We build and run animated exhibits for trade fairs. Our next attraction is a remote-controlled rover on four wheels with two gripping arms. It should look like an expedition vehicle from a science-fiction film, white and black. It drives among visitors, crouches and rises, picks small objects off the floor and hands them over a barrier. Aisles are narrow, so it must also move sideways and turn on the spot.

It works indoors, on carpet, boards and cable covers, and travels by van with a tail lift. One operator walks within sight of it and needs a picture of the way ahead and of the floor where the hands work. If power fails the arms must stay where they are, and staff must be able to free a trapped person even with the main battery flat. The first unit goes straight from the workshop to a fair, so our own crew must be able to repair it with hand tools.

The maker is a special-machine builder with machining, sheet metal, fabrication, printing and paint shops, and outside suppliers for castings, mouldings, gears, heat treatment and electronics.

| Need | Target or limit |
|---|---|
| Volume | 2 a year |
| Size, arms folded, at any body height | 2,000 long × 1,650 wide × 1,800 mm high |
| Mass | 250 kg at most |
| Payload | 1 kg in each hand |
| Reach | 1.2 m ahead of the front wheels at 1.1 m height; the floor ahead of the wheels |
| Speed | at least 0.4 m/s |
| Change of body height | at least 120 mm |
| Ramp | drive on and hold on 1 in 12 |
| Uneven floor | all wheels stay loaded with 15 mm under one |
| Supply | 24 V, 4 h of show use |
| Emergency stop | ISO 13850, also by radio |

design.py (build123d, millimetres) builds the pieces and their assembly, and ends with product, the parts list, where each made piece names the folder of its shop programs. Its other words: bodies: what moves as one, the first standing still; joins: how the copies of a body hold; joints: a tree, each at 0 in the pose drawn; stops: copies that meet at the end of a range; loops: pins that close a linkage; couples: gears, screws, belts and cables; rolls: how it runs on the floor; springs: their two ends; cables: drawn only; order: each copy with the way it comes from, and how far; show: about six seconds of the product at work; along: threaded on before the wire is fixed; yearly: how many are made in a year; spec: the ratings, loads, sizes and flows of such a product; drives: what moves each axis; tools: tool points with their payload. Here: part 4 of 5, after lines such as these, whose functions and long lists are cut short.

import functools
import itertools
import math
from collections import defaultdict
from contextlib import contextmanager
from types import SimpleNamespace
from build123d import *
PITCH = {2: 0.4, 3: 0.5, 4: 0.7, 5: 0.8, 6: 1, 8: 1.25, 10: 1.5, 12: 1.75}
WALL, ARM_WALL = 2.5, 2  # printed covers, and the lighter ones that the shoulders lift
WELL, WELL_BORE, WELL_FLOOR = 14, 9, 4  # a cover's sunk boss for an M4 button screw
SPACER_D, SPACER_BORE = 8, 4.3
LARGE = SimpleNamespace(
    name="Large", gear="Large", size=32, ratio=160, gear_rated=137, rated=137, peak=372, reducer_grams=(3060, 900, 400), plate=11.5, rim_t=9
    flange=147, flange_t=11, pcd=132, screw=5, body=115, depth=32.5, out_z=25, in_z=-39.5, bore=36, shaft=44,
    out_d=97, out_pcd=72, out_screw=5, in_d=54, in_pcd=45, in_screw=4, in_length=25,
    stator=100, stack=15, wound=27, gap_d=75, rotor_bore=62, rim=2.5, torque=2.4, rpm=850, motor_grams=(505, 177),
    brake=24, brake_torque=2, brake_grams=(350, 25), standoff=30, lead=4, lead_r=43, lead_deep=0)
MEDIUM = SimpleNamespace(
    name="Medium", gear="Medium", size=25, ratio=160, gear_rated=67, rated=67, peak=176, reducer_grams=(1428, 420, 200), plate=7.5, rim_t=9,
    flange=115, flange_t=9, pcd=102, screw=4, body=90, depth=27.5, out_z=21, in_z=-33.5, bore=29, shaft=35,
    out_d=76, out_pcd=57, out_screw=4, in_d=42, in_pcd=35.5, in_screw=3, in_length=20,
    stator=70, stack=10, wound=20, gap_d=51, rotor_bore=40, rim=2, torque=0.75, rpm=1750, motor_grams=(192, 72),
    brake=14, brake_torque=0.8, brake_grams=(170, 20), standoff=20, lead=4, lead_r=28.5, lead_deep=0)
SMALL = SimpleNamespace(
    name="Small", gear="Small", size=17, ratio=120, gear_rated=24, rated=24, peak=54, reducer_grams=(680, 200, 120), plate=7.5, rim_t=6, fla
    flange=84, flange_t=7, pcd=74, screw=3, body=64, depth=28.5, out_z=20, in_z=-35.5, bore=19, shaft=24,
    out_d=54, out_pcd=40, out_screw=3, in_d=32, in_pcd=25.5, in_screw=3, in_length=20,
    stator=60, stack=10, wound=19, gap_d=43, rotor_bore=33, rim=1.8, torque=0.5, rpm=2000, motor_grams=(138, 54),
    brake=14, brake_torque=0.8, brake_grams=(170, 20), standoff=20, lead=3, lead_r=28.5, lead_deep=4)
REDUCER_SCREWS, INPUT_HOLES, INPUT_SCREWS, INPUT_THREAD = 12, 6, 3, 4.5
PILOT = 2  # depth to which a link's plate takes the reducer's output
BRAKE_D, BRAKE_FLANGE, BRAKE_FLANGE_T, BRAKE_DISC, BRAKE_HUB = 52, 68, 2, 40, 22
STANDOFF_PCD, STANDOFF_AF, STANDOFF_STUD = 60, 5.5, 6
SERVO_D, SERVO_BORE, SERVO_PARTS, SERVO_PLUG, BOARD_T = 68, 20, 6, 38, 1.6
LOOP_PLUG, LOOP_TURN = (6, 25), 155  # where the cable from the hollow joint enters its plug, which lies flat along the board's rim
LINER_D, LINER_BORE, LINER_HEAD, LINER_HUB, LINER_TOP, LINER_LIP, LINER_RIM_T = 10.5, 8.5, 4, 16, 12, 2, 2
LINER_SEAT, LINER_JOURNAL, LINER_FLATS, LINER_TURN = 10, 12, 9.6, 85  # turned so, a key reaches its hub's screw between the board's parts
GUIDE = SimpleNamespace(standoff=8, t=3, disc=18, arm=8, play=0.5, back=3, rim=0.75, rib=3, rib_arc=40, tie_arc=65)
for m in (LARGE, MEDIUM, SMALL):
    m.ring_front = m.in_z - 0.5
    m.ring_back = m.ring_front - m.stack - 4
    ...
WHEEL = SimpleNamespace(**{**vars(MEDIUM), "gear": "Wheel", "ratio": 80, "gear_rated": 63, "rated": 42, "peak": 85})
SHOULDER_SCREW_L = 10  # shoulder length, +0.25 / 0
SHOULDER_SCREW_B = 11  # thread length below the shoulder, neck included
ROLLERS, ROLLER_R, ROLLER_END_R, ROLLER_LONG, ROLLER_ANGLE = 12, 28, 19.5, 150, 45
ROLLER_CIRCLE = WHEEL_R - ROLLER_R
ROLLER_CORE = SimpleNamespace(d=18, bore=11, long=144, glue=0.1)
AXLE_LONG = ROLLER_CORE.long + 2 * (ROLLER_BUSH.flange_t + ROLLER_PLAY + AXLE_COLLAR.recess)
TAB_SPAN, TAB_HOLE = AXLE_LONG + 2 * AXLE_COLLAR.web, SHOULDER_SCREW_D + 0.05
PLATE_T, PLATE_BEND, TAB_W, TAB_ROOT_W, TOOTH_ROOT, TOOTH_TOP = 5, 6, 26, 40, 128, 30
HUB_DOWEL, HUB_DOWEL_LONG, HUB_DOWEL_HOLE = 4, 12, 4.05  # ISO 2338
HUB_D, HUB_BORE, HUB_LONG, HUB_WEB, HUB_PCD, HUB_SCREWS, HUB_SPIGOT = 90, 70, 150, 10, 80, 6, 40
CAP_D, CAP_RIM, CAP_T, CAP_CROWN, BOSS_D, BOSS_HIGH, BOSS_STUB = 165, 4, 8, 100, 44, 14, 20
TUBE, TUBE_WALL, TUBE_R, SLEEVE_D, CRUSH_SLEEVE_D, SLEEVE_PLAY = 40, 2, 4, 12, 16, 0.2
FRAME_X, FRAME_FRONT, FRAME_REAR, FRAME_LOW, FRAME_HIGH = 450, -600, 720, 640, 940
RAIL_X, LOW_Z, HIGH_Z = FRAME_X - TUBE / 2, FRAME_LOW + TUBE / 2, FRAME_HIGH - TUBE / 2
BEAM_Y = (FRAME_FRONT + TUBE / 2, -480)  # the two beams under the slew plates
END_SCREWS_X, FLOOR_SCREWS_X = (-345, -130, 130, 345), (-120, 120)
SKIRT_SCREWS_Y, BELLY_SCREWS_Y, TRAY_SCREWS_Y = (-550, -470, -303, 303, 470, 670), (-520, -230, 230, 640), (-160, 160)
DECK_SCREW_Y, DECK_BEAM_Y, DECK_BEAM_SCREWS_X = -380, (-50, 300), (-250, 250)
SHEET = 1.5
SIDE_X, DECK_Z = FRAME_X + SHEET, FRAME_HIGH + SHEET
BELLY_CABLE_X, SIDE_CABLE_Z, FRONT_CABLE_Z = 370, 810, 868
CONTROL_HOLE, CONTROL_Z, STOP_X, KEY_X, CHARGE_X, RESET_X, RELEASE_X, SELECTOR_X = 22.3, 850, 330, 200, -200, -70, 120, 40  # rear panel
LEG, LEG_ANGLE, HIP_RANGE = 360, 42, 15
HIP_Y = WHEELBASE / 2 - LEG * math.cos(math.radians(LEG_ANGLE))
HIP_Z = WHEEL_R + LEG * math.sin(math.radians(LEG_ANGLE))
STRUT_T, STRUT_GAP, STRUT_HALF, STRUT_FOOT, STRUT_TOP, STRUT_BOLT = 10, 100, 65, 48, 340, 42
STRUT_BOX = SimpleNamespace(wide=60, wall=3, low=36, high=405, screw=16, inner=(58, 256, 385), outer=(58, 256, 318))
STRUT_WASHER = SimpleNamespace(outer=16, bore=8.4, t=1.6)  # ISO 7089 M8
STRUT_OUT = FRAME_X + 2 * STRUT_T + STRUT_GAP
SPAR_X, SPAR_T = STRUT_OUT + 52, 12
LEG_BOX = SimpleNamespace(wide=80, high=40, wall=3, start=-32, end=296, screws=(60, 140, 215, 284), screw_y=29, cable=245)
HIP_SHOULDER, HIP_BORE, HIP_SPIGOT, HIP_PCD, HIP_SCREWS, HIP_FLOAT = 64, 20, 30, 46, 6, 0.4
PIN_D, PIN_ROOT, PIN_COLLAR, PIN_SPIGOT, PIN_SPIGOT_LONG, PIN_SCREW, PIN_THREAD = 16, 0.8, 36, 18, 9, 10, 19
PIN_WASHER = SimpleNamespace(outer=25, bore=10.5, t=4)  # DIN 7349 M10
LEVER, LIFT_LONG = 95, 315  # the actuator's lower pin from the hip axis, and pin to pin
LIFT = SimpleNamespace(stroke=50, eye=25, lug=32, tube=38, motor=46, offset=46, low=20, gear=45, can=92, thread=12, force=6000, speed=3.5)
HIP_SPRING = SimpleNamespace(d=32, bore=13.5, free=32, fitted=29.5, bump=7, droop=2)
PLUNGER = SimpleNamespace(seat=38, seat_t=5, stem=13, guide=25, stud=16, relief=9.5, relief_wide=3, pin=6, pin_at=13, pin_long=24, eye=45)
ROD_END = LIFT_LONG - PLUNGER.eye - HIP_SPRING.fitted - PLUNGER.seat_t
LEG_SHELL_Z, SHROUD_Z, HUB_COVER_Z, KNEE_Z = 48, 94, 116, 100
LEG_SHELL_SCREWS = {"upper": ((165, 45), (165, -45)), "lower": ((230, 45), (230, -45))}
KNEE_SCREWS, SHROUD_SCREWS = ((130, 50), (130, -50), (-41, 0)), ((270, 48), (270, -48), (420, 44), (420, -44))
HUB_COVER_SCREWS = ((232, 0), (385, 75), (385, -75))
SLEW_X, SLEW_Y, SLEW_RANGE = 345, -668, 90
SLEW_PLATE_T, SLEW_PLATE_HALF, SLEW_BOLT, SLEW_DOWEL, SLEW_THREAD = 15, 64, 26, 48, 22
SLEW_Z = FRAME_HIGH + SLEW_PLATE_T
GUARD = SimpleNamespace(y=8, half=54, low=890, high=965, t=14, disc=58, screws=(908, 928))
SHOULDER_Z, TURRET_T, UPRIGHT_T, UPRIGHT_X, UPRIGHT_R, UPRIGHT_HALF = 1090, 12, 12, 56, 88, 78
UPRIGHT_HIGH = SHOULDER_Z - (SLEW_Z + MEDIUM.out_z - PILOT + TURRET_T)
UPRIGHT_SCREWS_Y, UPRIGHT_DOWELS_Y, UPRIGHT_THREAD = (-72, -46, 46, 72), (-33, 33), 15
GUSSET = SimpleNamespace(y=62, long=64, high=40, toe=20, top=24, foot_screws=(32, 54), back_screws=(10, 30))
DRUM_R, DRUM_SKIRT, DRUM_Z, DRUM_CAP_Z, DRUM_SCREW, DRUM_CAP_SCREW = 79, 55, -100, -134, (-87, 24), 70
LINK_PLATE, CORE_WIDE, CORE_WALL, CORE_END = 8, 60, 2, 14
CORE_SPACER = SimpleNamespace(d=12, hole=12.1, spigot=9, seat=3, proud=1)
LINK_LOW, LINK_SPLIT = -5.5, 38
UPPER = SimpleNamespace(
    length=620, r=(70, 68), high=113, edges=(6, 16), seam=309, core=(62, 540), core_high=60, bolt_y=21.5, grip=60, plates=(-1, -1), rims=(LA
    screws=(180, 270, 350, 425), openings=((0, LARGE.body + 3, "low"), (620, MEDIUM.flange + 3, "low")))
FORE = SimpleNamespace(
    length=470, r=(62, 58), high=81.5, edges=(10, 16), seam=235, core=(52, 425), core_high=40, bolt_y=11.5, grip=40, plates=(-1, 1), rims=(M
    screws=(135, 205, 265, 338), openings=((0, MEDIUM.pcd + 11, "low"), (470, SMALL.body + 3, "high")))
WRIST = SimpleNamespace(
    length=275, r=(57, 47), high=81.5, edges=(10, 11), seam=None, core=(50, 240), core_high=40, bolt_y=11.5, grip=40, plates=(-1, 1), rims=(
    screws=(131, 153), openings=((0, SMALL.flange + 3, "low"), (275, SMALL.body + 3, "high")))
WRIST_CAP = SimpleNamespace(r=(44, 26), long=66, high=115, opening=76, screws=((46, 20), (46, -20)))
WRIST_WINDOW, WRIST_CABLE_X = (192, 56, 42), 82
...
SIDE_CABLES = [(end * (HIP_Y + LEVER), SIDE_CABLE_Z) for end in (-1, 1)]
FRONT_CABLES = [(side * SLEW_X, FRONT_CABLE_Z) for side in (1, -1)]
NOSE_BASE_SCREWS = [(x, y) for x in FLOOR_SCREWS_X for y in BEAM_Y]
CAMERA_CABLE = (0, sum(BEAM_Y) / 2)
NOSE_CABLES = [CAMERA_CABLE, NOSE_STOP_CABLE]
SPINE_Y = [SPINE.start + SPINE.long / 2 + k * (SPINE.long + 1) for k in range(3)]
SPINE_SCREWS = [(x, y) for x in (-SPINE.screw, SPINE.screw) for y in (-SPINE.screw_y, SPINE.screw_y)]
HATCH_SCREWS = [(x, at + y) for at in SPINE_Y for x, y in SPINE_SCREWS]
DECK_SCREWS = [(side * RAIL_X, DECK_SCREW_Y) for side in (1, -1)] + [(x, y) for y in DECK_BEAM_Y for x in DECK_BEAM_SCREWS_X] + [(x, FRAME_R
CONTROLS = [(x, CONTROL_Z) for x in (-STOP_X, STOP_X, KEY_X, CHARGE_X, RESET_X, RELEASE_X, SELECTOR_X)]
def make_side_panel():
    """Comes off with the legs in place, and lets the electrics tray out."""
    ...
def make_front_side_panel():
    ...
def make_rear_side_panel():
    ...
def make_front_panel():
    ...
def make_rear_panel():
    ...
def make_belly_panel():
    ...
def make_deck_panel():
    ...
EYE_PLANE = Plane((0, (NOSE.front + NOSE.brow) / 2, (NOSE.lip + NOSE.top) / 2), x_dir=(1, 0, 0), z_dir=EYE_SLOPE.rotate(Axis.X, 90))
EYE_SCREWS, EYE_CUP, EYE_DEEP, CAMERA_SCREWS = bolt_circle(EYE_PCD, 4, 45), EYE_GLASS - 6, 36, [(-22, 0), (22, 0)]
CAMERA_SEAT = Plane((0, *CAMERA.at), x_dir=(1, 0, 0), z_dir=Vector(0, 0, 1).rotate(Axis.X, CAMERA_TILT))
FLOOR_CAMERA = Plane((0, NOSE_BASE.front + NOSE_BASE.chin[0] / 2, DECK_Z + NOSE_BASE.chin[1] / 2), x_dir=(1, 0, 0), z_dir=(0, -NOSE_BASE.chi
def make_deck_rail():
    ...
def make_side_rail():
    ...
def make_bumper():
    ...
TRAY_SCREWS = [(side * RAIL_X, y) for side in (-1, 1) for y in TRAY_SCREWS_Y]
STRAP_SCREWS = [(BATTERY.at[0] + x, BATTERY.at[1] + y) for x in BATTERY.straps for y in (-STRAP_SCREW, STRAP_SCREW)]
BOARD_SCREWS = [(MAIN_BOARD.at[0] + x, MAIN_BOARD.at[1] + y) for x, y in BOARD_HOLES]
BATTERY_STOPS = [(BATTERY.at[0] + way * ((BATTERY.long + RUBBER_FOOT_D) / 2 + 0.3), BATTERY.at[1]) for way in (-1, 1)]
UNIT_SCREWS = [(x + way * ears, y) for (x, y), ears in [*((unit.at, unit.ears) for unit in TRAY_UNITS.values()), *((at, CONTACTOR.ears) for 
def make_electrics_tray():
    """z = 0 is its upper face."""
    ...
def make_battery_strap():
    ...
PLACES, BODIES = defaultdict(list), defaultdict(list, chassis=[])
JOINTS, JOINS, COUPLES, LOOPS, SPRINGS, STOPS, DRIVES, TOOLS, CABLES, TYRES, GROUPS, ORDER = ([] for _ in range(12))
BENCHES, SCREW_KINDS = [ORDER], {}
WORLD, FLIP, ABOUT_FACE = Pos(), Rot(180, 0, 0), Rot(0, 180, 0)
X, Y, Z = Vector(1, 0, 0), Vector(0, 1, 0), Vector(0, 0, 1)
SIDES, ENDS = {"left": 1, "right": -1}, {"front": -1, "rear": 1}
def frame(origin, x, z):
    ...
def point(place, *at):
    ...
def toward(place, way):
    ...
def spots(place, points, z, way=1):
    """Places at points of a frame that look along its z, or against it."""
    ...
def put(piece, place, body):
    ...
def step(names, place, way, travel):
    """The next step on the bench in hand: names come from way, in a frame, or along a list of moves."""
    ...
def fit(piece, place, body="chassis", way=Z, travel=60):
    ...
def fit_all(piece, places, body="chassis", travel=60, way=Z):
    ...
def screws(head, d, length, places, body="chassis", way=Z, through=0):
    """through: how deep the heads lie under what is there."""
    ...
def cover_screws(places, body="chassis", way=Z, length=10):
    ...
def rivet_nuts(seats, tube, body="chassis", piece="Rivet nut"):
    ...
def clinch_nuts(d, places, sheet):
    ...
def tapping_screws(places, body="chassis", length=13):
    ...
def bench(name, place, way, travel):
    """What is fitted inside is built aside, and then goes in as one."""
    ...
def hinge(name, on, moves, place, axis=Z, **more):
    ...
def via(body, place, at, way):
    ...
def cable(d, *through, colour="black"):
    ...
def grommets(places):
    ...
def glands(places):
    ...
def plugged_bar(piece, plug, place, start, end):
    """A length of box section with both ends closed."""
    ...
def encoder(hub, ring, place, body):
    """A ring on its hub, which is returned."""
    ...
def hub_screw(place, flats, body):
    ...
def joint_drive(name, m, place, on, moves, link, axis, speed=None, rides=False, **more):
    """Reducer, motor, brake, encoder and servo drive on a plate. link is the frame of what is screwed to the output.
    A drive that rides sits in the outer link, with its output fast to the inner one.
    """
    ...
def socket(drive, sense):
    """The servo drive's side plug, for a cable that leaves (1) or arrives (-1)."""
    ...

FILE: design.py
def through_joint(drive, sense):
    """From the plug at the servo drive's rim in a rising loop to the guide's saddle, and out through the liner (1), or the other way (-1)."""
    place, r, lean = drive.board * Rot(0, 0, LOOP_TURN), 3 * drive.cable.d, X.rotate(Axis.Z, drive.cable.lean)
    (x, y), low, throat = LOOP_PLUG, BOARD_T + SERVO_PARTS / 2, BOARD_T + GUIDE.standoff
    loop, sweep, rise = (y - r * lean.Y) / (1 + lean.X), 180 - drive.cable.lean, throat + r - low
    centre = lean * r + lean.rotate(Axis.Z, 90) * loop
    straight, curved = centre.X - x, loop * math.radians(sweep)
    way = [via(drive.on, place, (x, y, low), sense * X)]
    for k in range(4):
        heading, phase = X.rotate(Axis.Z, -sweep * k / 3), math.pi * (straight + curved * k / 3) / (straight + curved)
        at = centre + heading.rotate(Axis.Z, 90) * loop + Z * (low + rise * (1 - math.cos(phase)) / 2)
        way.append(via(drive.on, place, at, sense * (heading + Z * (math.pi * rise * math.sin(phase) / (2 * (straight + curved))))))
    way += [via(drive.on, place, (0, 0, throat), -sense * Z), via(drive.moves, drive.turned, (0, 0, drive.m.out_z + LINER_TOP + LINER_LIP), sense * Z)]
    return way[::sense]


def close_joint(drive, size, length):
    """Screws a link's plate and the liner to the drive's output, and gives the output its encoder and the cable its guide."""
    m, body, drive.cable = drive.m, drive.moves, size
    tube = drive.place * Rot(0, 0, 90 - LINER_TURN)
    with bench(f"{body} {drive.on} liner", drive.turned, Z, 150):
        flange = fit(f"{m.name} liner flange", drive.turned, body)
        JOINS.append([fit(f"{m.name} cable liner", tube, body, -Z, 15), flange, "press"])
    screws("Cap", m.out_screw, length, spots(drive.turned, bolt_circle(m.out_pcd, REDUCER_SCREWS), m.out_z - PILOT + LINK_PLATE + LINER_RIM_T), body)
    shoulder, base = tube * Pos(0, 0, m.output_encoder_z) * ABOUT_FACE, drive.board * Pos(0, 0, BOARD_T + GUIDE.standoff)
    with bench(f"{body} {drive.on} output encoder", shoulder, Z, 15):
        encoder("Output encoder hub", "Output encoder ring", shoulder, body)
    hub_screw(shoulder, LINER_FLATS, body)
    guide = fit(f"{size.name} cable guide", base, drive.on, travel=20)
    screws("Button", 3, 8, spots(base, bolt_circle(STANDOFF_PCD, 3, 60), GUIDE.t), drive.on)
    tie = put(f"{size.name} cable tie", base * tie_place(size), drive.on)
    BENCHES[-1].append({"put": [tie], "in_place": "tied"})
    JOINS.append([tie, guide, "tie"])


def from_plug(at):
    """A cable's start on the main board, rising clear of the battery."""
    x, y = Vector(MAIN_BOARD.at) + Vector(at), TRAY_Z + MAIN_BOARD.standoff + BOARD_T + PLUG_HIGH
    return via("chassis", WORLD, (x.X, x.Y, y), Z), via("chassis", WORLD, (x.X, x.Y, TRAY_Z + BATTERY.high + 10), Z)


def from_branch(name):
    """A branch starts on its power plug; its thin cores come up from their own plug."""
    foot, top = from_plug(BRANCH_PLUGS[name])
    cable(SIGNAL, from_plug((BRANCH_PLUGS[name][0], BRANCH_SIGNAL_Y))[0], top, colour="grey")
    return foot, top


def build_wheel(name, place, hand):
    """hand is 1 for a right-hand wheel; z points outward."""
    plate, inner, body = f"{'Right' if hand > 0 else 'Left'} wheel plate", place * ABOUT_FACE, f"{name} wheel"
    fit(plate, place, body, -Z)
    with bench(f"{name} wheel hub", place, -Z, 60):
        hub = fit("Wheel hub", place, body)
        for end, dowels in ((place, OUTER_DOWELS), (inner, INNER_DOWELS)):
            JOINS.extend([dowel, hub, "press"] for dowel in fit_all("Hub dowel", spots(end, dowels, HUB_LONG / 2 + PLATE_T - 0.5 - HUB_DOWEL_LONG), body, 15))
    screws("Cap", 4, 20, spots(place, bolt_circle(MEDIUM.out_pcd, REDUCER_SCREWS), HUB_LONG / 2 - HUB_WEB, -1), body)
    fit(plate, inner, body)  # it stays loose on its dowels, so that the tabs give room, until the rollers are in
    TYRES.append([body])
    for k in range(ROLLERS):
        roller, axis = f"{name} roller {k + 1}", place * Rot(0, 0, 360 * k / ROLLERS) * Pos(0, ROLLER_CIRCLE) * Rot(0, hand * ROLLER_ANGLE, 0)
        with bench(roller, axis, Y, 60):
            TYRES[-1].append(fit("Roller", axis, roller))
            core = fit("Roller core", axis, roller, travel=ROLLER_LONG + 5)
            JOINS.append([core, TYRES[-1][-1], "glue"])
            for end in (axis, axis * FLIP):
                JOINS.append([fit("Roller bush", end * Pos(0, 0, ROLLER_CORE.long / 2), roller, travel=20), core, "press"])
            fit("Roller axle", axis, body, travel=AXLE_LONG + 5)
            for end in (axis, axis * FLIP):
                fit("Axle collar", end * Pos(0, 0, AXLE_LONG / 2), body, travel=10)
        for end in (axis, axis * FLIP):
            fit("Shoulder screw", end * Pos(0, 0, TAB_SPAN / 2 + PLATE_T - SHOULDER_SCREW_L), body, travel=SHOULDER_SCREW_L + SHOULDER_SCREW_B + 3)
        hinge(roller, body, roller, axis)
    face = inner * Pos(0, 0, HUB_LONG / 2 + PLATE_T)
    with bench(f"{name} wheel cap", face, Z, 20):
        JOINS.append([fit("Wheel cap", face, body), fit("Wheel boss", face * Pos(0, 0, CAP_T), body, travel=20), "glue"])
    screws("Cap", 5, 20, spots(face, bolt_circle(HUB_PCD, HUB_SCREWS), CAP_T), body)


def actuator_pin(place, thick, body):
    fit("Actuator pin", place, body, travel=20)
    fit("Heavy washer", place * Pos(0, 0, -thick) * FLIP, body, travel=10)
    screws("Cap", PIN_SCREW, 20, spots(place, CENTRE, -thick - PIN_WASHER.t, -1), body)


def build_leg(end, side):
    name, f, s = f"{end} {side}", ENDS[end], SIDES[side]
    body, case, rod, slider, hand = f"{name} leg", f"{name} actuator", f"{name} actuator rod", f"{name} spring eye", s * f
    strut = frame((0, f * HIP_Y, HIP_Z), f * Y, f * X)

    def on_strut(points, x, outward=1):
        return spots(strut, points, hand * x, hand * outward)

    def across(x):
        return strut * Pos(0, 0, hand * x)

    middle, eye = (FRAME_X + STRUT_OUT) / 2, (STRUT_OUT + SPAR_X) / 2
    (upper_pin,) = on_strut([(LEVER, LIFT_LONG)], STRUT_OUT)
    with bench(f"{name} strut", WORLD, s * X, 60):
        inner_plate, box, housing_at = fit("Inner strut plate", across(FRAME_X + STRUT_T / 2)), frame(point(across(middle)), Z, s * X), on_strut(CENTRE, FRAME_X)[0]
        JOINS.extend([dowel, inner_plate, "press"] for dowel in fit_all("Dowel", on_strut(STRUT_DOWELS, FRAME_X + STRUT_T, -1), travel=20))
        with bench(f"{name} strut box", box, Z, 60):
            tube = fit("Strut box", box)
            rivet_nuts([box * seat for seat in STRUT_BOX_NUTS], tube, piece="Strut rivet nut")
            JOINS.append([fit("Strut plug", box * frame((STRUT_BOX.high, 0, 0), Y, X), travel=PLUG_DEEP + 2), tube, "press"])
        screws("Button", 8, 25, on_strut(box_screws(STRUT_BOX.inner), FRAME_X, -1))
        fit("Strut cover", across(middle), way=hand * Z, travel=STRUT_GAP + 10)
        outer_plate = fit("Outer strut plate", across(STRUT_OUT - STRUT_T / 2), way=hand * Z)
        with bench(f"{name} hip housing", housing_at, Z, HIP_HOUSING_LONG + 10):
            housing = fit("Hip housing", housing_at)
            for place in (housing_at * FLIP, housing_at * Pos(0, 0, HIP_HOUSING_LONG)):
                JOINS.append([fit("Hip bush", place, travel=20), housing, "press"])
        JOINS.extend([housing, plate, "glue"] for plate in (inner_plate, outer_plate))
        screws("Button", 8, 25, on_strut(box_screws(STRUT_BOX.outer), STRUT_OUT))
        actuator_pin(upper_pin, STRUT_T, "chassis")
        lift = frame((s * eye, f * (HIP_Y + LEVER), HIP_Z + LIFT_LONG), f * Y, -Z)
        rod_end, spring_foot = lift * Pos(0, 0, ROD_END), lift * Pos(0, 0, ROD_END + SPRING_FOOT)
        with bench(case, WORLD, s * X, 60):
            motor, ram = put("Actuator body", lift, case), put("Actuator rod", lift, rod)
            step([motor, ram], lift, Z, 60)
            plunger = fit("Spring plunger", rod_end, rod, travel=PLUNGER.stud + 4)
            spring = fit("Hip spring", rod_end * Pos(0, 0, PLUNGER.seat_t), rod)
            foot = fit("Spring eye", spring_foot, slider, travel=PLUNGER.guide + 5)
            keeper = fit("Keeper pin", spring_foot * Pos(0, 0, PLUNGER.pin_at) * Rot(0, 90, 0), slider, travel=30)
            JOINS.append([keeper, foot, "press"])
        fit("Pin circlip", upper_pin * Pos(0, 0, PIN_GROOVE + 0.05), travel=10)
    fit_all("Strut washer", on_strut(STRUT_BOLTS, FRAME_X - TUBE, -1), travel=10)
    screws("Cap", 8, 55, on_strut(STRUT_BOLTS, FRAME_X - TUBE - STRUT_WASHER.t, -1))

    slope = math.radians(LEG_ANGLE)
    leg = frame((s * SPAR_X, f * HIP_Y, HIP_Z), (0, f * math.cos(slope), -math.sin(slope)), s * X)
    wheel = frame(point(leg, LEG, 0, -MEDIUM.out_z - PLATE_T - HUB_LONG / 2), s * Y, s * X)
    (lower_pin,) = spots(leg, [LEVER_HOLES[hand < 0]], 0, -1)
    hinge(f"{name} hip", "chassis", body, leg, hand * Z, range=[-HIP_RANGE, HIP_RANGE])
    with bench(body, leg, Z, 200):
        fit("Leg spar", leg, body)
        for part, places in LEG_SHELL_SCREWS.items():
            fit(f"{part.title()} leg shell", leg, body, -Z)
            cover_screws(spots(leg, places, -WALL, -1), body)
        with bench(f"{name} leg box", leg, Z, 60):
            fit("Leg box", leg * Pos(0, 0, SPAR_T + LEG_BOX.high / 2), body)
            for place in (leg * Pos(0, 0, SPAR_T) * FLIP, leg * Pos(LEG_BOX.cable, 0, SPAR_T + LEG_BOX.high)):
                fit("Box grommet", place, body, travel=10)
        screws("Cap", 6, 14, spots(leg, LEG_BOX_SCREWS, SPAR_T + LEG_BOX.wall), body, through=LEG_BOX.high)
        fit("Hip shaft", leg, body, -Z, 20)
        screws("Cap", 8, 30, spots(leg, bolt_circle(HIP_PCD, HIP_SCREWS, 30), SPAR_T + LEG_BOX.wall), body, through=LEG_BOX.high)
        actuator_pin(lower_pin, SPAR_T, body)
        drive = joint_drive(f"{name} wheel", WHEEL, leg * Pos(LEG, 0, 0) * ABOUT_FACE, body, f"{name} wheel", wheel, -s * Z)
        for piece, places in (("Knee cover", KNEE_SCREWS), ("Motor shroud", SHROUD_SCREWS)):
            fit(piece, leg, body, travel=100)
            cover_screws(spots(leg, places, SPAR_T + WELL_FLOOR), body)
        fit("Hub cover", leg, body)
        tapping_screws(spots(leg, HUB_COVER_SCREWS, SHROUD_Z + WELL_FLOOR), body)
        build_wheel(name, wheel, hand)
    fit("Hip circlip", leg * Pos(0, 0, HIP_GROOVE - 0.05) * FLIP, body, travel=12)
    fit("Pin circlip", lower_pin * Pos(0, 0, PIN_GROOVE + 0.05), body, travel=6)

    stroke = round(LEVER * math.sin(math.radians(HIP_RANGE)), 1)
    hinge(f"{name} actuator swing", "chassis", case, upper_pin)
    JOINTS.append({"name": f"{name} lift", "type": "slide", "on": case, "moves": rod, "at": point(lift), "axis": toward(lift, Z), "range": [-stroke, stroke]})
    JOINTS.append({"name": f"{name} spring", "type": "slide", "on": rod, "moves": slider, "at": point(spring_foot), "axis": toward(lift, Z), "range": [-HIP_SPRING.bump, HIP_SPRING.droop]})
    SPRINGS.append({"copy": spring, "from": [rod, point(rod_end, 0, 0, PLUNGER.seat_t)], "to": [slider, point(spring_foot)]})
    STOPS.extend({"joint": f"{name} spring", "at": at, "between": [piece, plunger]} for at, piece in ((-HIP_SPRING.bump, foot), (HIP_SPRING.droop, keeper)))
    LOOPS.append({"between": [slider, body], "at": point(lift, 0, 0, LIFT_LONG), "axis": toward(leg, Z)})
    # The actuator has no brake of its own: its screw locks itself
    DRIVES.append({"joint": f"{name} lift", "by": [motor, ram], "rated": LIFT.force, "peak": LIFT.force, "speed": LIFT.speed, "brake": True})

    y, mid, r, plug = f * HIP_Y, SPAR_T + LEG_BOX.high / 2, 3 * TRUNK, BOARD_T + SERVO_PARTS / 2 - MEDIUM.board_z
    cable(TRUNK, *from_branch(name), via("chassis", WORLD, (s * 200, y / 2, SIDE_CABLE_Z), (s, f, 0)), via("chassis", WORLD, (s * BELLY_CABLE_X, y, FRAME_LOW + TUBE), -Z),
          via("chassis", WORLD, (s * BELLY_CABLE_X, y, HIP_Z + 60), -Z), via("chassis", WORLD, (s * RAIL_X, y, HIP_Z), s * X), via(body, leg, (0, 0, SPAR_T), Z),
          via(body, leg, (mid - SPAR_T, 0, mid), X), via(body, leg, (LEG_BOX.cable - r, 0, mid), X), via(body, leg, (LEG_BOX.cable, 0, mid + r), Z),
          via(body, leg, (LEG_BOX.cable, 0, plug - r), Z), via(body, leg, (LEG_BOX.cable + r, 0, plug), X), socket(drive, -1))
    cable(BRANCH, *from_plug(HIP_PLUGS[name]), via("chassis", WORLD, (s * 200, y / 2, SIDE_CABLE_Z + 20), (s, f, 0)), via("chassis", WORLD, (s * (FRAME_X - TUBE), y + f * LEVER, SIDE_CABLE_Z), s * X),
          via("chassis", WORLD, (s * (middle + 20), y + f * LEVER, SIDE_CABLE_Z), s * X), via(case, lift, (-LIFT.offset, 0, LIFT.low - 10), Z))


def build_link(link, place, body, core, root, tip):
    """The core with its two end plates."""
    rivet_nuts([place * seat for seat in core_nuts(link)], fit(core, place, body), body)
    for end, (piece, side) in enumerate(zip((root, tip), link.plates)):
        fit(piece, place, body, side * Z)
        fit_all("Core spacer", spots(place, core_bolts(link, end), CORE_Z, -side), body, CORE_WIDE + 10)
        screws("Cap", 5, 70, spots(place, core_bolts(link, end), CORE_Z - side * (CORE_WIDE / 2 + CORE_SPACER.proud), -side), body)


def close_link(link, place, body, piece, side, end=None):
    way, seat = (-1, LINK_PLATE) if side == "low" else (1, CORE_TOP)
    fit(piece, place, body, way * Z, 80)
    cover_screws(spots(place, [(x, 0) for x in link.screws if end is None or end == (x > link.seam)], seat + way * WELL_FLOOR, way), body, length=16)


def build_claw(side, head, body):
    """The pinion turns one jaw's gear, and that the other's."""
    pitch, pinion = 360 / GEAR_TEETH, f"{side} claw pinion"
    phase = CLAW_MOTOR_ANGLE + 180 + 360 / PINION_TEETH * (((CLAW_MOTOR_ANGLE - JAW_OPEN - GEAR_TURN) / pitch + 0.5) % 1 - 4)  # four teeth back, a key reaches the set screw
    motor_at = head * Pos(*CLAW_MOTOR_AT)
    turned, face = motor_at * Rot(0, 0, phase), Pos(0, 0, PALM_Z)
    jaws = [(f"{side} {jaw}", head * Pos(JAW_X, way * JAW_Y) * Rot(0, 0, way * JAW_OPEN), way) for jaw, way in (("claw", 1), ("thumb", -1))]
    fit_all("Palm post", spots(head, PALM_POSTS, JAW_MID), body)
    screws("Button", 4, 16, spots(head, PALM_POSTS, 0, -1), body)
    shafts = []
    for name, axis, way in jaws:  # each jaw is pinned to its shaft on the bench
        jaw = axis * Pos(0, 0, JAW_MID) * (WORLD if way > 0 else FLIP)
        with bench(name, head, Z, 100):
            finger, shield = fit("Jaw", jaw, name), jaw * SHIELD_PLANE.location
            shafts.append(fit("Jaw shaft", axis, name, travel=125))
            JOINS.extend([pin, shafts[-1], "press"] for pin in fit_all("Spring pin", [axis * Pos(0, 0, JAW_MID + z) * Rot(0, -90, 0) for z in JAW_PINS_Z], name, 30))
            JOINS.extend([fit("Jaw pad", jaw * pad.location, name), finger, "glue"] for pad in PAD_PLANES)
            fit("Jaw shield", shield, name)
            tapping_screws(spots(shield, [(x, 0) for x in SHIELD_SCREWS], SHIELD_T), name)
    with bench(f"{side} claw motor plate", head, Z, 110):
        plate = fit("Claw motor plate", head, body)
        JOINS.extend([bush, plate, "press"] for bush in fit_all("Jaw bush", spots(head, JAW_AXES, PALM_Z, -1), body, 10))
        motor, spindle = put("Claw motor", motor_at * face, body), put("Claw motor shaft", turned * face, pinion)
        step([motor, spindle], head, -Z, 30)
        screws("Cap", 3, 10, spots(head, CLAW_MOTOR_SCREWS, PALM_Z + PALM_T), body)
    screws("Button", 4, 12, spots(head, PALM_POSTS, PALM_Z + PALM_T), body)
    gears = []
    for (name, axis, _), shaft in zip(jaws, shafts):
        gears.append(fit("Jaw gear", axis * Rot(0, 0, GEAR_TURN), name, travel=20))
        JOINS.append([fit("Spring pin", axis * Pos(0, 0, GEAR_PIN_Z) * Rot(0, 90, 0), name, travel=40), shaft, "press"])
    wheel = fit("Claw pinion", turned, pinion, travel=20)
    fit("Set screw", turned * Pos(PINION_HUB / 2, 0, GEAR_PIN_Z) * Rot(0, 90, 0), pinion, travel=25)
    fit_all("Bridge spacer", spots(head, BRIDGE_POSTS, PALM_Z + PALM_T), body, 20)
    with bench(f"{side} pinion bridge", head, Z, 20):
        bridge = fit("Pinion bridge", head, body)
        JOINS.append([fit("Pinion bush", motor_at * Pos(0, 0, BRIDGE_Z + PALM_T), body, travel=10), bridge, "press"])
    cover_screws(spots(head, BRIDGE_POSTS, BRIDGE_Z + PALM_T), body, length=25)
    (claw, first, _), (thumb, second, _) = jaws
    hinge(claw, body, claw, first, range=[-JAW_OPEN, JAW_MORE])
    hinge(thumb, body, thumb, second)
    hinge(pinion, body, pinion, motor_at)
    ratio = GEAR_TEETH / PINION_TEETH
    COUPLES.extend([{"follows": thumb, "drive": claw, "ratio": -1, "between": gears[::-1]}, {"follows": pinion, "drive": claw, "ratio": -ratio, "between": [wheel, gears[0]]}])
    # The driver holds the motor to its rated 3 N m, which gives 21 N at each jaw. Without power the motor's brake keeps that grip.
    # Its encoder gives the jaws' angle, counted from where they shut.
    DRIVES.append({"joint": claw, "by": [motor, spindle], "rated": 6.5, "peak": 6.9, "speed": 60, "brake": True})


def build_arm(side):
    s, (slew, *angles) = SIDES[side], POSE[side]
    turret_, upper_, fore_, wrist_, head_ = (f"{side} {link}" for link in ("turret", "upper arm", "forearm", "wrist link", "head"))
    plate = Pos(s * SLEW_X, SLEW_Y, SLEW_Z)
    turret = plate * Pos(0, 0, MEDIUM.out_z - PILOT) * Rot(0, 0, 90 - s * (90 + slew))
    bracket = turret * frame((UPRIGHT_X, 0, TURRET_T + UPRIGHT_HIGH), Z, X)

    def link(at, angle, outward):
        return frame(at, toward(turret, Vector(0, s * math.cos(math.radians(angle)), math.sin(math.radians(angle)))), toward(turret, outward * X))

    upper, step_over = link(point(bracket, 0, 0, LARGE.out_z - PILOT), angles[0], 1), CORE_TOP + LINK_PLATE - PILOT + SMALL.out_z
    fore = link(point(upper, UPPER.length, 0, PILOT - MEDIUM.out_z), angles[1], -1)
    wrist = link(point(fore, FORE.length, 0, step_over), angles[2], -1)
    head = link(point(wrist, WRIST.length, 0, step_over), angles[3], -1)
    bends = dict(zip(ARM_RANGES, (b - a for a, b in zip([0, *angles], angles))))

    def pitch_drive(joint, m, place, on, moves, carried, outward):
        span = [limit - bends[joint] for limit in ARM_RANGES[joint]]
        return joint_drive(f"{side} {joint}", m, place, on, moves, carried, s * outward * Z, ARM_SPEEDS[joint], rides=m is SMALL, range=span)

    with bench(f"{side} arm", WORLD, Z, 400):
        foot = fit("Slew plate", plate)
        JOINS.extend([dowel, foot, "press"] for dowel in fit_all("Dowel", spots(plate, SLEW_DOWELS, 0, -1), travel=20))
        swivel = joint_drive(f"{side} slew", MEDIUM, plate * Rot(0, 0, 90), "chassis", turret_, turret, -s * Z, ARM_SPEEDS["slew"], range=[-SLEW_RANGE - slew, SLEW_RANGE - slew])
        with bench(turret_, WORLD, Z, 30):
            base = fit("Turret base", turret, turret_)
            JOINS.extend([dowel, base, "press"] for dowel in fit_all("Dowel", spots(turret, [(UPRIGHT_FOOT, y) for y in UPRIGHT_DOWELS_Y], 0), turret_, 20))
            fit("Shoulder bracket", bracket, turret_, X)
            fit_all("Turret gusset", [turret * frame((UPRIGHT_X - UPRIGHT_T, y, TURRET_T), -X, Y) for y in (-GUSSET.y, GUSSET.y)], turret_, way=X)
            screws("Button", 6, 25, spots(turret, BASE_SCREWS, 0, -1), turret_)
            screws("Button", 6, 25, spots(bracket, GUSSET_SCREWS, 0), turret_)
        close_joint(swivel, THICK, 12)
        fit("Slew cover", plate, way=-Z, travel=110)
        cover_screws(spots(plate, SLEW_COVER_SCREWS, -SLEW_PLATE_T - WELL_FLOOR, -1))
        guard = frame((s * (SLEW_X + SLEW_PLATE_HALF), SLEW_Y + GUARD.y, 0), s * Y, s * X)
        fit("Slew guard", guard)
        fit("Guard boss", guard)
        tapping_screws(spots(guard, [(0, z) for z in GUARD.screws], 2 * WELL_FLOOR), length=16)
        shoulder = pitch_drive("shoulder", LARGE, bracket * Rot(0, 0, 180), turret_, upper_, upper, 1)

        with bench(upper_, upper, Z, 40):
            build_link(UPPER, upper, upper_, "Upper arm core", "Upper arm root plate", "Elbow drive plate")
            elbow = pitch_drive("elbow", MEDIUM, upper * Pos(UPPER.length, 0, 0) * ABOUT_FACE, upper_, fore_, fore, -1)
            for end, section in enumerate(("root", "tip")):
                close_link(UPPER, upper, upper_, f"Upper arm inner {section} shell", "low", end)
        close_joint(shoulder, THICK, 14)
        close_link(UPPER, upper, upper_, "Upper arm outer root shell", "high", 0)
        fit("Shoulder drum", bracket, turret_, -Z, 110)
        cover_screws(spots(bracket, DRUM_SCREWS, -UPRIGHT_T - WELL_FLOOR, -1), turret_)
        fit("Shoulder cap", bracket, turret_, -Z)
        tapping_screws(spots(bracket, DRUM_CAP_SCREWS, DRUM_Z - WELL_FLOOR, -1), turret_)

        with bench(fore_, fore, Z, 40):
            build_link(FORE, fore, fore_, "Forearm core", "Forearm root plate", "Forearm tip plate")
            close_link(FORE, fore, fore_, "Forearm outer root shell", "low", 0)
            close_link(FORE, fore, fore_, "Forearm inner tip shell", "high", 1)
        close_joint(elbow, THIN, 12)
        close_link(UPPER, upper, upper_, "Upper arm outer tip shell", "high", 1)
        close_link(FORE, fore, fore_, "Forearm inner root shell", "high", 0)

        with bench(wrist_, wrist, Z, 40):
            build_link(WRIST, wrist, wrist_, "Wrist core", "Wrist drive plate", "Wrist tip plate")
            fit("Core grommet", wrist * Pos(WRIST_CABLE_X, 0, CORE_TOP), wrist_, travel=10)
            knuckle = pitch_drive("wrist", SMALL, wrist * FLIP, wrist_, fore_, fore, 1)
            close_link(WRIST, wrist, wrist_, "Wrist inner shell", "high")
            with bench(head_, head, Z, 40):
                palm = fit("Head drive plate", head, head_)
                JOINS.extend([bush, palm, "press"] for bush in fit_all("Jaw bush", spots(head, JAW_AXES, LINK_PLATE), head_, 10))
                neck = pitch_drive("head", SMALL, head * ABOUT_FACE, head_, wrist_, wrist, 1)
                fit("Claw driver", head * Pos(CLAW_DRIVER.x, 0, LINK_PLATE), head_, travel=100)
                screws("Cap", 3, 10, spots(head, CLAW_DRIVER_SCREWS, LINK_PLATE + 3), head_)
                build_claw(side, head, head_)
                fit("Outer hood", head, head_, -Z, 80)
                cover_screws(spots(head, HOOD.screws, -WELL_FLOOR, -1), head_)
            close_joint(neck, THIN, 12)
            fit("Inner hood", head, head_, Z, 80)
            cover_screws(spots(head, HOOD.screws, PALM_Z + PALM_T + WELL_FLOOR), head_)
            for way in (1, -1):
                cheek = head * frame((0, way * HOOD.half, JAW_MID), X, way * Y)
                fit("Head cheek", cheek, head_)
                tapping_screws(spots(cheek, [(x, z - JAW_MID) for x, z in CHEEK_SCREWS], SHIELD_T), head_)
            close_link(WRIST, wrist, wrist_, "Wrist outer shell", "low")
        close_joint(knuckle, THIN, 12)
        fit("Wrist cap", wrist, wrist_, travel=30)
        tapping_screws(spots(wrist, WRIST_CAP.screws, WRIST.high + WELL_FLOOR), wrist_)
        close_link(FORE, fore, fore_, "Forearm outer tip shell", "low", 1)
    screws("Cap", 8, 35, spots(plate, SLEW_BOLTS, 0))
    TOOLS.append({"on": palm, "at": point(head, JAW_X + JAW_VEE.x, 0, JAW_MID), "payload_kg": 1})

    mid, bend, r, top, end = LINK_SPLIT, 22, 3 * ARM_TRUNK, LINK_PLATE + LINER_TOP - 4, UPPER.core[1]
    plug = {m.name: BOARD_T + SERVO_PARTS / 2 - m.board_z for m in (LARGE, MEDIUM, SMALL)}
    behind = UPRIGHT_X - plug["Large"]
    cable(ARM_TRUNK, *from_branch(side), via("chassis", WORLD, (s * SLEW_X / 2, -300, FRONT_CABLE_Z), (s, -1, 0)), via("chassis", WORLD, (s * SLEW_X, BEAM_Y[1], FRONT_CABLE_Z), -Y), socket(swivel, -1))
    cable(ARM_TRUNK, *through_joint(swivel, 1), via(turret_, turret, (-r, 0, top + r), -X), via(turret_, turret, (behind + r, 0, top + r), -X), via(turret_, turret, (behind, 0, top + 2 * r), Z), socket(shoulder, -1))
    cable(ARM_TRUNK, *through_joint(shoulder, 1), via(upper_, upper, (bend, 0, mid), X), via(upper_, upper, (end - 2, 0, mid), X), via(upper_, upper, (end + r, 0, (mid + plug["Medium"]) / 2), Z), socket(elbow, -1))
    cable(BRANCH, *through_joint(elbow, 1), via(fore_, fore, (bend, 0, mid), X), via(fore_, fore, (FORE.length - bend, 0, mid), X), *through_joint(knuckle, -1))
    cable(BRANCH, socket(knuckle, 1), via(wrist_, wrist, (WRIST_CABLE_X - bend, 0, plug["Small"]), X), via(wrist_, wrist, (WRIST_CABLE_X, 0, plug["Small"] - bend), -Z),
          via(wrist_, wrist, (WRIST_CABLE_X + bend, 0, mid), X), via(wrist_, wrist, (WRIST.length - bend, 0, mid), X), *through_joint(neck, -1))
    cable(BRANCH, socket(neck, 1), via(head_, head, (CLAW_DRIVER.x, 0, plug["Small"] - bend), -Z), via(head_, head, (CLAW_DRIVER.x, 0, LINK_PLATE + CLAW_DRIVER.high), -Z))
    cable(SIGNAL, via(head_, head, (CLAW_DRIVER.x + 5, CLAW_DRIVER.screw - 4, 19), Y), via(head_, head, (-20, 41, 19), (2, 1, 0)), via(head_, head, (CLAW_MOTOR_AT[0] - CLAW_MOTOR.d / 2 + 1, CLAW_MOTOR_AT[1], 19), X), colour="red")

def build_frame():
    """Two ladders of rails and members, with a post at each corner. It is welded with its sleeves, then drilled as one and coated, and gets its rivet nuts."""
    corners, nuts, sleeves = (BEAM_Y[0], FRAME_REAR - TUBE / 2), [], []

    def tube(piece, place, bare=None):
        """bare: the wall whose holes stay empty."""
        name = fit(piece, place, way=Z if toward(place, Z)[2] > 0 else -Z)
        nuts.append(([place * seat for seat in wall_seats(TUBE, TUBE, {wall: xs for wall, xs in TUBE_NUTS[piece].items() if wall != bare})], name))
        return name

    def rail(piece, s, z):
        name = tube(piece, frame((s * RAIL_X, 0, z), Y, Z), (s, 0))
        sleeves.append(("Crush sleeve", [frame((s * RAIL_X, y, z), s * X, Z) for y in HIP_BOLTS_Y], name))
        return name

    lower = [rail("Lower rail", 1, LOW_Z)]
    members = [tube("Cross member", Pos(0, y, LOW_Z) * Rot(0, 0, turn)) for y, turn in zip(corners, (0, 180))]
    lower.append(rail("Lower rail", -1, LOW_Z))
    JOINS.extend([member, side, "weld"] for member in members for side in lower)
    upper = []
    for below, s in zip(lower, SIDES.values()):
        posts = [fit("Frame post", frame((s * RAIL_X, y, 0), Z, Y), way=X) for y in corners]
        upper.append(rail("Upper rail", s, HIGH_Z))
        JOINS.extend([post, side, "weld"] for post in posts for side in (below, upper[-1]))
    beams = [tube("Slew beam", Pos(0, y, HIGH_Z), bare) for y, bare in zip(BEAM_Y, (None, (-1, 0)))]
    sleeves += [("Tapped sleeve", [frame((x, y, HIGH_Z), Z, Y) for x in SLEW_BOLTS_X], beam) for beam, y in zip(beams, BEAM_Y)]
    beams += [*(tube("Deck beam", Pos(0, y, HIGH_Z)) for y in DECK_BEAM_Y), tube("Cross member", Pos(0, corners[1], HIGH_Z) * FLIP)]
    JOINS.extend([beam, side, "weld"] for beam in beams for side in upper)
    for piece, places, name in sleeves:
        JOINS.extend([sleeve, name, "weld"] for sleeve in fit_all(piece, places, way=X))
    for seats, name in nuts:
        rivet_nuts(seats, name)


def build_electrics():
    tray = Pos(0, 0, TRAY_Z)
    with bench("electrics tray", WORLD, [10 * Z, 2 * (FRAME_X + TUBE) * X], None):
        sheet = fit("Electrics tray", tray)
        clinch_nuts(4, spots(tray, STRAP_SCREWS + BATTERY_STOPS + UNIT_SCREWS, -TRAY.t, -1), sheet)
        clinch_nuts(3, spots(tray, BOARD_SCREWS, -TRAY.t, -1), sheet)
        step([put(piece, place, "chassis") for place in spots(tray, BATTERY_STOPS, 0, -1) for piece in ("Battery stop", "Battery stop washer")], tray, Z, 20)
        cover_screws(spots(tray, BATTERY_STOPS, RUBBER_FOOT_SEAT))
        fit("Battery", tray * Pos(*BATTERY.at))
        fit_all("Battery strap", spots(tray, [(BATTERY.at[0] + x, BATTERY.at[1]) for x in BATTERY.straps], 0), travel=80)
        cover_screws(spots(tray, STRAP_SCREWS, SHEET))
        fit_all("Contactor", spots(tray, CONTACTOR.places, 0))
        for piece, unit in TRAY_UNITS.items():
            fit(piece, tray * Pos(*unit.at))
        cover_screws(spots(tray, UNIT_SCREWS, 4))
        fit_all(f"Standoff {MAIN_BOARD.standoff}", spots(tray, BOARD_SCREWS, 0), travel=20)
        fit("Main board", tray * Pos(*MAIN_BOARD.at, MAIN_BOARD.standoff))
        screws("Button", 3, 6, spots(tray, BOARD_SCREWS, MAIN_BOARD.standoff + BOARD_T))
    screws("Button", 4, 12, spots(tray, TRAY_SCREWS, 0), through=FRAME_HIGH - TRAY_Z)  # through the upper rails


def build_wiring():
    """The supply, the stop circuit and the brake release, between tray and rear panel."""
    def bow(x, y, z, way):
        return via("chassis", Pos(0, 0, TRAY_Z), (x, y, z), way)

    def terminal(unit, x, y, sense):
        return bow(unit.at[0] + x, unit.at[1] + y, unit.high, sense * Z)

    def stud(k, x, sense):
        return bow(CONTACTOR.places[k][0] + x, CONTACTOR.places[k][1], CONTACTOR.high + 12, sense * Z)

    def pole(y, sense):
        return bow(BATTERY.at[0] + BATTERY.long / 2 + 12, BATTERY.at[1] + y, 40, sense * X)

    def board(at, sense):
        return bow(MAIN_BOARD.at[0] + at[0], MAIN_BOARD.at[1] + at[1], MAIN_BOARD.standoff + BOARD_T + PLUG_HIGH, sense * Z)

    def behind(x, dx, sense):
        return via("chassis", WORLD, (dx - x, FRAME_REAR + SHEET - 47, CONTROL_Z), -sense * Y)

    def arch(d, start, end, high, colour="red"):
        """From one upright terminal over to another."""
        a, b = Vector(start[1]), Vector(end[1])
        cable(d, start, bow((a.X + b.X) / 2, (a.Y + b.Y) / 2, high, (b.X - a.X, b.Y - a.Y, 0)), end, colour=colour)

    def to_panel(d, start, x, dx, high):
        cable(d, start, bow(start[1][0], 60, high, Y), bow(dx - x, FRAME_REAR - 160, CONTROL_Z - TRAY_Z, Y), behind(x, dx, -1), colour="red")

    def along_panel(d, a, b, deep):
        way = math.copysign(1, a - b)
        cable(d, behind(a, 5 * way, 1), bow(-(a + b) / 2, FRAME_REAR - deep, CONTROL_Z - TRAY_Z, way * X), behind(b, -5 * way, -1), colour="red")

    cable(POWER, pole(0, 1), bow(240, 50, 55, -Y), bow(120, FUSE.at[1], 85, -X), terminal(FUSE, 22, 0, -1), colour="red")
    arch(POWER, terminal(FUSE, -22, 0, 1), stud(0, -13, -1), 135)
    arch(POWER, stud(0, 13, 1), stud(1, 13, -1), 112)
    arch(POWER, stud(1, -13, 1), board(SUPPLY_STUDS[0], -1), 115)
    cable(POWER, board(SUPPLY_STUDS[1], 1), bow(140, -85, 65, (1, 1, 0)), bow(228, 40, 32, Y), pole(-18, -1))
    arch(LEAD, stud(1, 13, 1), terminal(PRECHARGE_RELAY, -18, 0, -1), 100)
    arch(LEAD, terminal(PRECHARGE_RELAY, 18, 0, 1), terminal(PRECHARGE, 20, 0, -1), 65)
    arch(LEAD, terminal(PRECHARGE, -20, 0, 1), stud(1, -13, -1), 125)
    arch(SIGNAL, terminal(SAFETY_RELAY, 6, -25, 1), terminal(PRECHARGE_RELAY, 0, 8, -1), 175, "grey")
    arch(SIGNAL, terminal(FUSE, -22, 12, 1), terminal(STANDBY_PACK, 50, 0, -1), 75)
    cable(LEAD, terminal(STANDBY_PACK, 50, 20, 1), bow(0, 60, 95, X), bow(235, 110, 65, Y), pole(26, -1))
    to_panel(SIGNAL, terminal(STANDBY_PACK, 20, 20, 1), KEY_X, -5, 100)
    to_panel(SIGNAL, terminal(SAFETY_RELAY, 30, 25, 1), KEY_X, 0, 115)
    to_panel(SIGNAL, terminal(SAFETY_RELAY, 42, 25, 1), RESET_X, 0, 115)
    to_panel(BRANCH, terminal(SAFETY_RELAY, -30, 25, 1), STOP_X, -5, 115)
    along_panel(BRANCH, STOP_X, -STOP_X, 130)
    along_panel(SIGNAL, -STOP_X, CHARGE_X, 105)
    arch(BRANCH, terminal(SAFETY_RELAY, -42, 25, 1), terminal(RADIO_STOP, 0, -20, -1), 100)
    arch(TRUNK, terminal(SAFETY_RELAY, 42, -10, 1), board(SAFETY_PLUG, -1), 90, "grey")
    for k, (x, y) in enumerate(CONTACTOR.places):
        cable(SIGNAL, terminal(SAFETY_RELAY, 30 - 12 * k, -25, 1), bow(0, -190, 120 + 8 * k, X), bow(x - 90, y - 12, 45, X), bow(x - CONTACTOR.d / 2, y, 40, X), colour="grey")
    along_panel(SIGNAL, KEY_X, RELEASE_X, 85)
    along_panel(SIGNAL, RELEASE_X, SELECTOR_X, 85)
    to_panel(TRUNK, board(RELEASE_PLUG, 1), SELECTOR_X, 5, 150)
    for s, over, high in ((1, 150, 160), (-1, -330, 85)):  # to the stop button on each flank
        (y, z), foot = POD_CABLE, POD.high - POD_STOP.deep - 47 - TRAY_Z
        cable(BRANCH, terminal(SAFETY_RELAY, 12 * s - 20, 0, 1), bow(over, y, high, s * X), bow(s * (FRAME_X - 25), y, z - TRAY_Z, s * X), bow(s * (SIDE_X + 20), y, z - TRAY_Z, s * X),
              bow(s * POD_STOP.x, POD_STOP.y + 25, foot - 25, -Y), bow(s * POD_STOP.x, POD_STOP.y, foot, Z), colour="red")
    rise = [(*NOSE_STOP_CABLE, FRAME_HIGH - TUBE), (*NOSE_STOP_CABLE, NOSE_BASE.high - 40), (*NOSE_STOP, NOSE.top - POD_STOP.deep - 47)]  # to the stop button on the nose
    cable(BRANCH, terminal(SAFETY_RELAY, -20, -25, 1), bow(-200, -260, 78, (1, -1, 0)), *[via("chassis", WORLD, at, Z) for at in rise], colour="red")
    to_panel(TRUNK, terminal(FUSE, 22, 13, 1), CHARGE_X, -5, 105)
    cable(SIGNAL, terminal(FUSE, 8, 13, 1), bow(120, 50, 88, X), bow(225, 100, 62, Y), pole(18, -1))


def stop_button(place):
    step([put("Stop button body", place, "chassis"), put("Stop button head", place, "chassis")], place, Z, 60)


def build_side(side):
    """The two end panels, both legs, and last the panel between the legs, with its pod."""
    s = SIDES[side]
    face = frame((s * SIDE_X, 0, 0), s * Y, s * X)

    def along(ys, z, out=0):
        return spots(face, [(s * y, z) for y in ys], out)

    sheet, stop = frame((s * (SIDE_X - SHEET / 2), 0, 0), Y, X), Pos(s * POD_STOP.x, POD_STOP.y, POD.high - POD_STOP.deep)
    for end, (y, z) in zip(ENDS, SIDE_CABLES):
        with bench(f"{end} {side} side panel", face, Z, 60):
            fit(f"{end.title()} side panel", sheet)
            glands(along([y], z))
    cover_screws(along([y for y in SKIRT_SCREWS_Y if abs(y) > HIP_Y], LOW_Z))
    for end in ENDS:
        build_leg(end, side)
    with bench(f"{side} side", face, Z, 60):
        fit("Side panel", sheet)
        grommets(along([POD_CABLE[0]], POD_CABLE[1]))
        fit("Right hand pod half" if s > 0 else "Left hand pod half", face)
        with bench(f"{side} front pod half", face, Z, 60):
            fit(f"{side.title()} front pod half", face)
            stop_button(stop)
            step([put("Panel nut", stop * Pos(0, 0, -WALL) * FLIP, "chassis")], WORLD, [-55 * Z, (Y * 60 - s * X * 200)], None)
        tapping_screws(spots(face, POD_SCREWS, -SHEET, -1))
        for end, f in ENDS.items():
            half = face * Pos(0, POD_FACE.z, POD.out - SIDE_X) * Rot(0, 0, 90 - 90 * s * f)
            fit(f"{side.title()} front pod face" if end == "front" else "Rear pod face", half)
            tapping_screws(spots(half, POD_FACE.screws, WELL_FLOOR))
    cover_screws(along([y for y in SKIRT_SCREWS_Y if abs(y) < HIP_Y], LOW_Z))


def build_armour(side):
    s = SIDES[side]
    face = frame((s * SIDE_X, 0, 0), s * Y, s * X)

    def along(ys, out):
        return spots(face, [(s * y, HIGH_Z) for y in ys], out)

    fit(f"{side.title()} front armour", face)
    fit_all("Armour box", spots(face, [(s * y, 0) for y in ARMOUR_BOX.centres], 0))
    cover_screws(along([*FRONT_ARMOUR.screws, *ARMOUR_BOX_SCREWS_Y], WELL_FLOOR), length=16)
    fit_all("Spacer", along(SIDE_RAIL.screws, 0))
    plugged_bar("Side rail", "Square tube plug", frame((s * (SIDE_X + RAIL_SPACER + SIDE_RAIL.side / 2), 0, HIGH_Z), Y, s * X), SIDE_RAIL.front, RAIL_END)
    screws("Cap", 4, 35, along(SIDE_RAIL.screws, RAIL_SPACER + SIDE_RAIL.wall))
    feet, end = [(s * RAIL_X, y) for y in DECK_RAIL_SCREWS_Y], RAIL_END - DECK_RAIL_Y
    fit_all("Spacer", spots(WORLD, feet, DECK_Z))
    plugged_bar("Deck rail", "Flat tube plug", frame((s * DECK_RAIL.x, DECK_RAIL_Y, DECK_Z + RAIL_SPACER + DECK_RAIL.high / 2), s * Y, Z), -end, end)
    screws("Cap", 4, 35, spots(WORLD, feet, DECK_Z + RAIL_SPACER + DECK_RAIL.wall))


def build_ends():
    front, rear = frame((0, FRAME_FRONT - SHEET, 0), X, -Y), frame((0, FRAME_REAR + SHEET, 0), -X, Y)
    bumper_screws = [(x, LOW_Z) for x in END_SCREWS_X[1:3]]
    with bench("front panel", front, Z, 60):
        sheet = fit("Front panel", front * Pos(0, 0, -SHEET / 2))
        clinch_nuts(4, spots(front, GRILLE_SCREWS + CORNER_SCREWS, -SHEET, -1), sheet)
    cover_screws(spots(front, [p for p in END_SCREWS if p not in bumper_screws], 0))
    grommets(spots(front, FRONT_CABLES, 0))
    fit("Grille", front * Pos(0, GRILLE.z))
    fit_all("Corner block", spots(front, [(s * CORNER_BLOCK.x, CORNER_BLOCK.z) for s in (1, -1)], 0))
    cover_screws(spots(front, GRILLE_SCREWS + CORNER_SCREWS, WELL_FLOOR))
    fit_all("Spacer", spots(front, bumper_screws, 0))
    plugged_bar("Bumper", "Flat tube plug", front * Pos(0, LOW_Z + 10, RAIL_SPACER + DECK_RAIL.high / 2), -BUMPER_LONG / 2, BUMPER_LONG / 2)
    screws("Cap", 4, 35, spots(front, bumper_screws, RAIL_SPACER + DECK_RAIL.wall))
    with bench("rear panel", rear, Z, 80):
        fit("Rear panel", rear * Pos(0, 0, -SHEET / 2))
        places = spots(rear, CONTROLS, 0)
        key, charge, reset, release, selector = places[2:]
        for place in places[:2]:
            stop_button(place)
        fit("Key switch", key)
        fit("Charge socket", charge)
        fit("Reset button", reset)
        fit("Release button", release)
        fit("Release selector", selector)
        fit_all("Panel nut", spots(rear, CONTROLS, -SHEET, -1))
    cover_screws(spots(rear, END_SCREWS, 0))


def build_deck():
    deck = Pos(0, 0, DECK_Z)
    with bench("deck", WORLD, Z, 60):
        sheet = fit("Deck panel", deck * Pos(0, 0, -SHEET / 2))
        clinch_nuts(4, spots(deck, HATCH_SCREWS, -SHEET, -1), sheet)
    cover_screws(spots(deck, DECK_SCREWS, 0))
    grommets(spots(deck, NOSE_CABLES, 0))
    chin = FLOOR_CAMERA.location
    with bench("nose base", WORLD, Z, 60):
        fit("Nose base", WORLD)
        fit("Camera", chin, way=-Z)
        tapping_screws(spots(chin, CAMERA_SCREWS, 0, -1))
    cover_screws(spots(deck, NOSE_BASE_SCREWS, WALL), length=16)
    stop = Pos(*NOSE_STOP, NOSE.top - POD_STOP.deep)
    fit("Left nose", WORLD, way=X, travel=250)
    with bench("right nose", WORLD, -X, 250):
        fit("Right nose", WORLD)
        stop_button(stop)
        fit("Panel nut", stop * Pos(0, 0, -WALL) * FLIP)
    for s in SIDES.values():
        tapping_screws(spots(Plane.YZ.location, NOSE.screws, s * (NOSE_BASE.half + WELL_FLOOR), s))
    eye = EYE_PLANE.location
    seat = eye * CAMERA_SEAT.location
    with bench("eye", eye, Z, 60):
        bezel = fit("Eye bezel", eye)
        fit("Camera", seat, way=toward(CAMERA_SEAT.location.inverse(), Z))
        tapping_screws(spots(seat, CAMERA_SCREWS, WELL_FLOOR))
        JOINS.append([fit("Eye window", eye * Pos(0, 0, EYE_HIGH - EYE_GLASS_T - 2)), bezel, "glue"])
    tapping_screws(spots(eye, EYE_SCREWS, WELL_FLOOR))
    for piece, y in zip(("Spine cover", "Spine cover", "Tail cover"), SPINE_Y):
        fit(piece, deck * Pos(0, y))
        cover_screws(spots(deck * Pos(0, y), SPINE_SCREWS, WELL_FLOOR))
    to_eye, to_chin = [via("chassis", seat, (0, 0, -2 * EYE_DEEP), Z), via("chassis", seat, (0, 0, 0), Z)], [via("chassis", WORLD, (0, NOSE.brow, NOSE_BASE.high + 15), -Y), via("chassis", chin, (0, 0, 0), Z)]
    for plug, aside, last in zip(CAMERA_PLUGS, (SIGNAL / 2, -SIGNAL / 2), (to_eye, to_chin)):
        hole = Pos(aside, CAMERA_CABLE[1])
        cable(SIGNAL, *from_plug(plug), via("chassis", WORLD, (aside - 20, -350, SIDE_CABLE_Z), -Y), via("chassis", hole, (0, 0, FRAME_HIGH - TUBE), Z), via("chassis", hole, (0, 0, NOSE_BASE.high - 40), Z), *last)


def build_belly():
    under = Pos(0, 0, FRAME_LOW - SHEET)
    with bench("belly", WORLD, -Z, 30):
        fit("Belly panel", under * Pos(0, 0, SHEET / 2))
        glands(spots(under, BELLY_CABLES, 0, -1))
    cover_screws(spots(under, BELLY_SCREWS, 0, -1))


def build_robot():
    build_frame()
    build_electrics()
    build_wiring()
    for side in SIDES:
        build_side(side)
    build_ends()
    build_deck()
    for side in SIDES:
        build_armour(side)
        build_arm(side)
    build_belly()


def copies(piece, shape):
    return [place * shape for place in PLACES[piece]]


def made(material, finish, *names):
    return {name: {"folder": name.lower().replace(" ", "_"), "material": material, "finish": finish} for name in names}


def bought(name, material, finish, grams, **more):
    return {"bought": name, "material": material, "finish": finish, "grams": grams, **more}


def thread(d, points, start, end, male=False, pitch=None):
    return [{"male": male, "d": d, "pitch": pitch or PITCH[d], "from": [x, y, start], "to": [x, y, end]} for x, y in points]


def reducer_pieces(m):
    reducer = f"strain wave reducer, hollow unit {m.size}, {m.ratio} to 1, {m.gear_rated} N m, bore {m.bore}"
    return {
        f"{m.gear} reducer housing": bought(reducer, "alloy steel", "grey steel", m.reducer_grams[0]),
        f"{m.gear} reducer output": bought(reducer, "bearing steel", "bright steel", m.reducer_grams[1],
                                           threads=thread(m.out_screw, bolt_circle(m.out_pcd, REDUCER_SCREWS), m.out_z, m.out_z - m.out_thread)),
        f"{m.gear} wave generator": bought(reducer, "alloy steel", "bright steel", m.reducer_grams[2],
                                           threads=thread(m.in_screw, bolt_circle(m.in_pcd, INPUT_HOLES), m.in_z, m.in_z + INPUT_THREAD))}


def drive_pieces(m):
    motor = f"frameless torque motor {m.stator} x {m.stack}, bore {m.rotor_bore}, {m.torque} N m, rear leads"
    return {
        **reducer_pieces(m),
        f"{m.name} stator": bought(motor, "laminated silicon steel and copper", "copper", m.motor_grams[0]),
        f"{m.name} rotor": bought(motor, "steel ring with neodymium magnets", "nickel", m.motor_grams[1]),
        **made("aluminium 6061-T6", "aluminium", f"{m.name} motor housing"),
        **made("aluminium 7075-T6", "aluminium", f"{m.name} rotor shaft", f"{m.name} liner flange"),
        **made("stainless steel 304", "stainless steel", f"{m.name} cable liner")}


def brake_pieces(m):
    brake = f"slim spring-applied brake {m.brake_torque} N m, 24 V, hollow hub, {BRAKE_FLANGE} x {m.brake}"
    return {f"{m.name} brake body": bought(brake, "steel", "zinc steel", m.brake_grams[0]), f"{m.name} brake disc": bought(brake, "friction lining on steel", "brown", m.brake_grams[1])}


def standoff_piece(length):
    name = f"brass standoff M3 x {length}, with a stud of {STANDOFF_STUD}"
    return bought(name, "brass", "brass", round(0.22 * length, 1), threads=thread(3, CENTRE, 0, -STANDOFF_STUD, True) + thread(3, CENTRE, length, length - standoff_thread(length)))


def bush_piece(b, grams):
    return bought(f"flanged plain bush {b.bore} x {b.outer} x {b.long}, flange {b.flange}, plastic", "filled pa6 with solid lubricant", "dark grey plastic", grams)


def rivet_nut_piece(n, grams):
    return bought(f"blind rivet nut M{n.d}, reduced countersunk head, sheet 0.5-3, steel", "zinc steel", "zinc steel", grams, threads=thread(n.d, CENTRE, n.thread - n.long, -n.long))


def spacer_piece(length):
    return bought(f"aluminium round spacer M4 x {length}, plain, outside {SPACER_D}", "aluminium", "aluminium", round(0.1 * length, 1))


def screw_piece(head, d, length):
    name = {"Cap": f"ISO4762 M{d}x{length}", "Button": f"ISO7380 M{d}x{length}", "Tapping": f"TAPPING {d}x{length}"}[head]
    return {"bought": name}


build_robot()

if __name__ == "__main__":
    assembly = Compound(children=[
        *copies("Upper rail", make_upper_rail()),  # Upper rail
        *copies("Lower rail", make_lower_rail()),  # Lower rail
        *copies("Cross member", make_cross_member()),  # Cross member
        *copies("Slew beam", make_slew_beam()),  # Slew beam
        *copies("Deck beam", make_deck_beam()),  # Deck beam
        *copies("Frame post", make_frame_post()),  # Frame post
        *copies("Crush sleeve", make_crush_sleeve()),  # Crush sleeve
        *copies("Tapped sleeve", make_tapped_sleeve()),  # Tapped sleeve
        *copies("Side panel", make_side_panel()),  # Side panel
        *copies("Front side panel", make_front_side_panel()),  # Front side panel
        *copies("Rear side panel", make_rear_side_panel()),  # Rear side panel
        *copies("Front panel", make_front_panel()),  # Front panel
        *copies("Rear panel", make_rear_panel()),  # Rear panel
        *copies("Belly panel", make_belly_panel()),  # Belly panel
        *copies("Deck panel", make_deck_panel()),  # Deck panel
        *copies("Right wheel plate", make_right_wheel_plate()),  # Right wheel plate
        *copies("Left wheel plate", make_left_wheel_plate()),  # Left wheel plate
        *copies("Electrics tray", make_electrics_tray()),  # Electrics tray
        *copies("Battery strap", make_battery_strap()),  # Battery strap
        *copies("Deck rail", make_deck_rail()),  # Deck rail
        *copies("Side rail", make_side_rail()),  # Side rail
        *copies("Bumper", make_bumper()),  # Bumper
        *copies("Upper arm core", make_upper_arm_core()),  # Upper arm core
        *copies("Forearm core", make_forearm_core()),  # Forearm core
        *copies("Wrist core", make_wrist_core()),  # Wrist core
        *copies("Outer strut plate", make_outer_strut_plate()),  # Outer strut plate
        *copies("Slew plate", make_slew_plate()),  # Slew plate
        *copies("Turret base", make_turret_base()),  # Turret base
        *copies("Wheel hub", make_wheel_hub()),  # Wheel hub
        *copies("Wheel cap", make_wheel_cap()),  # Wheel cap
        *copies("Shoulder bracket", make_shoulder_bracket()),  # Shoulder bracket
        *copies("Strut box", make_strut_box()),  # Strut box
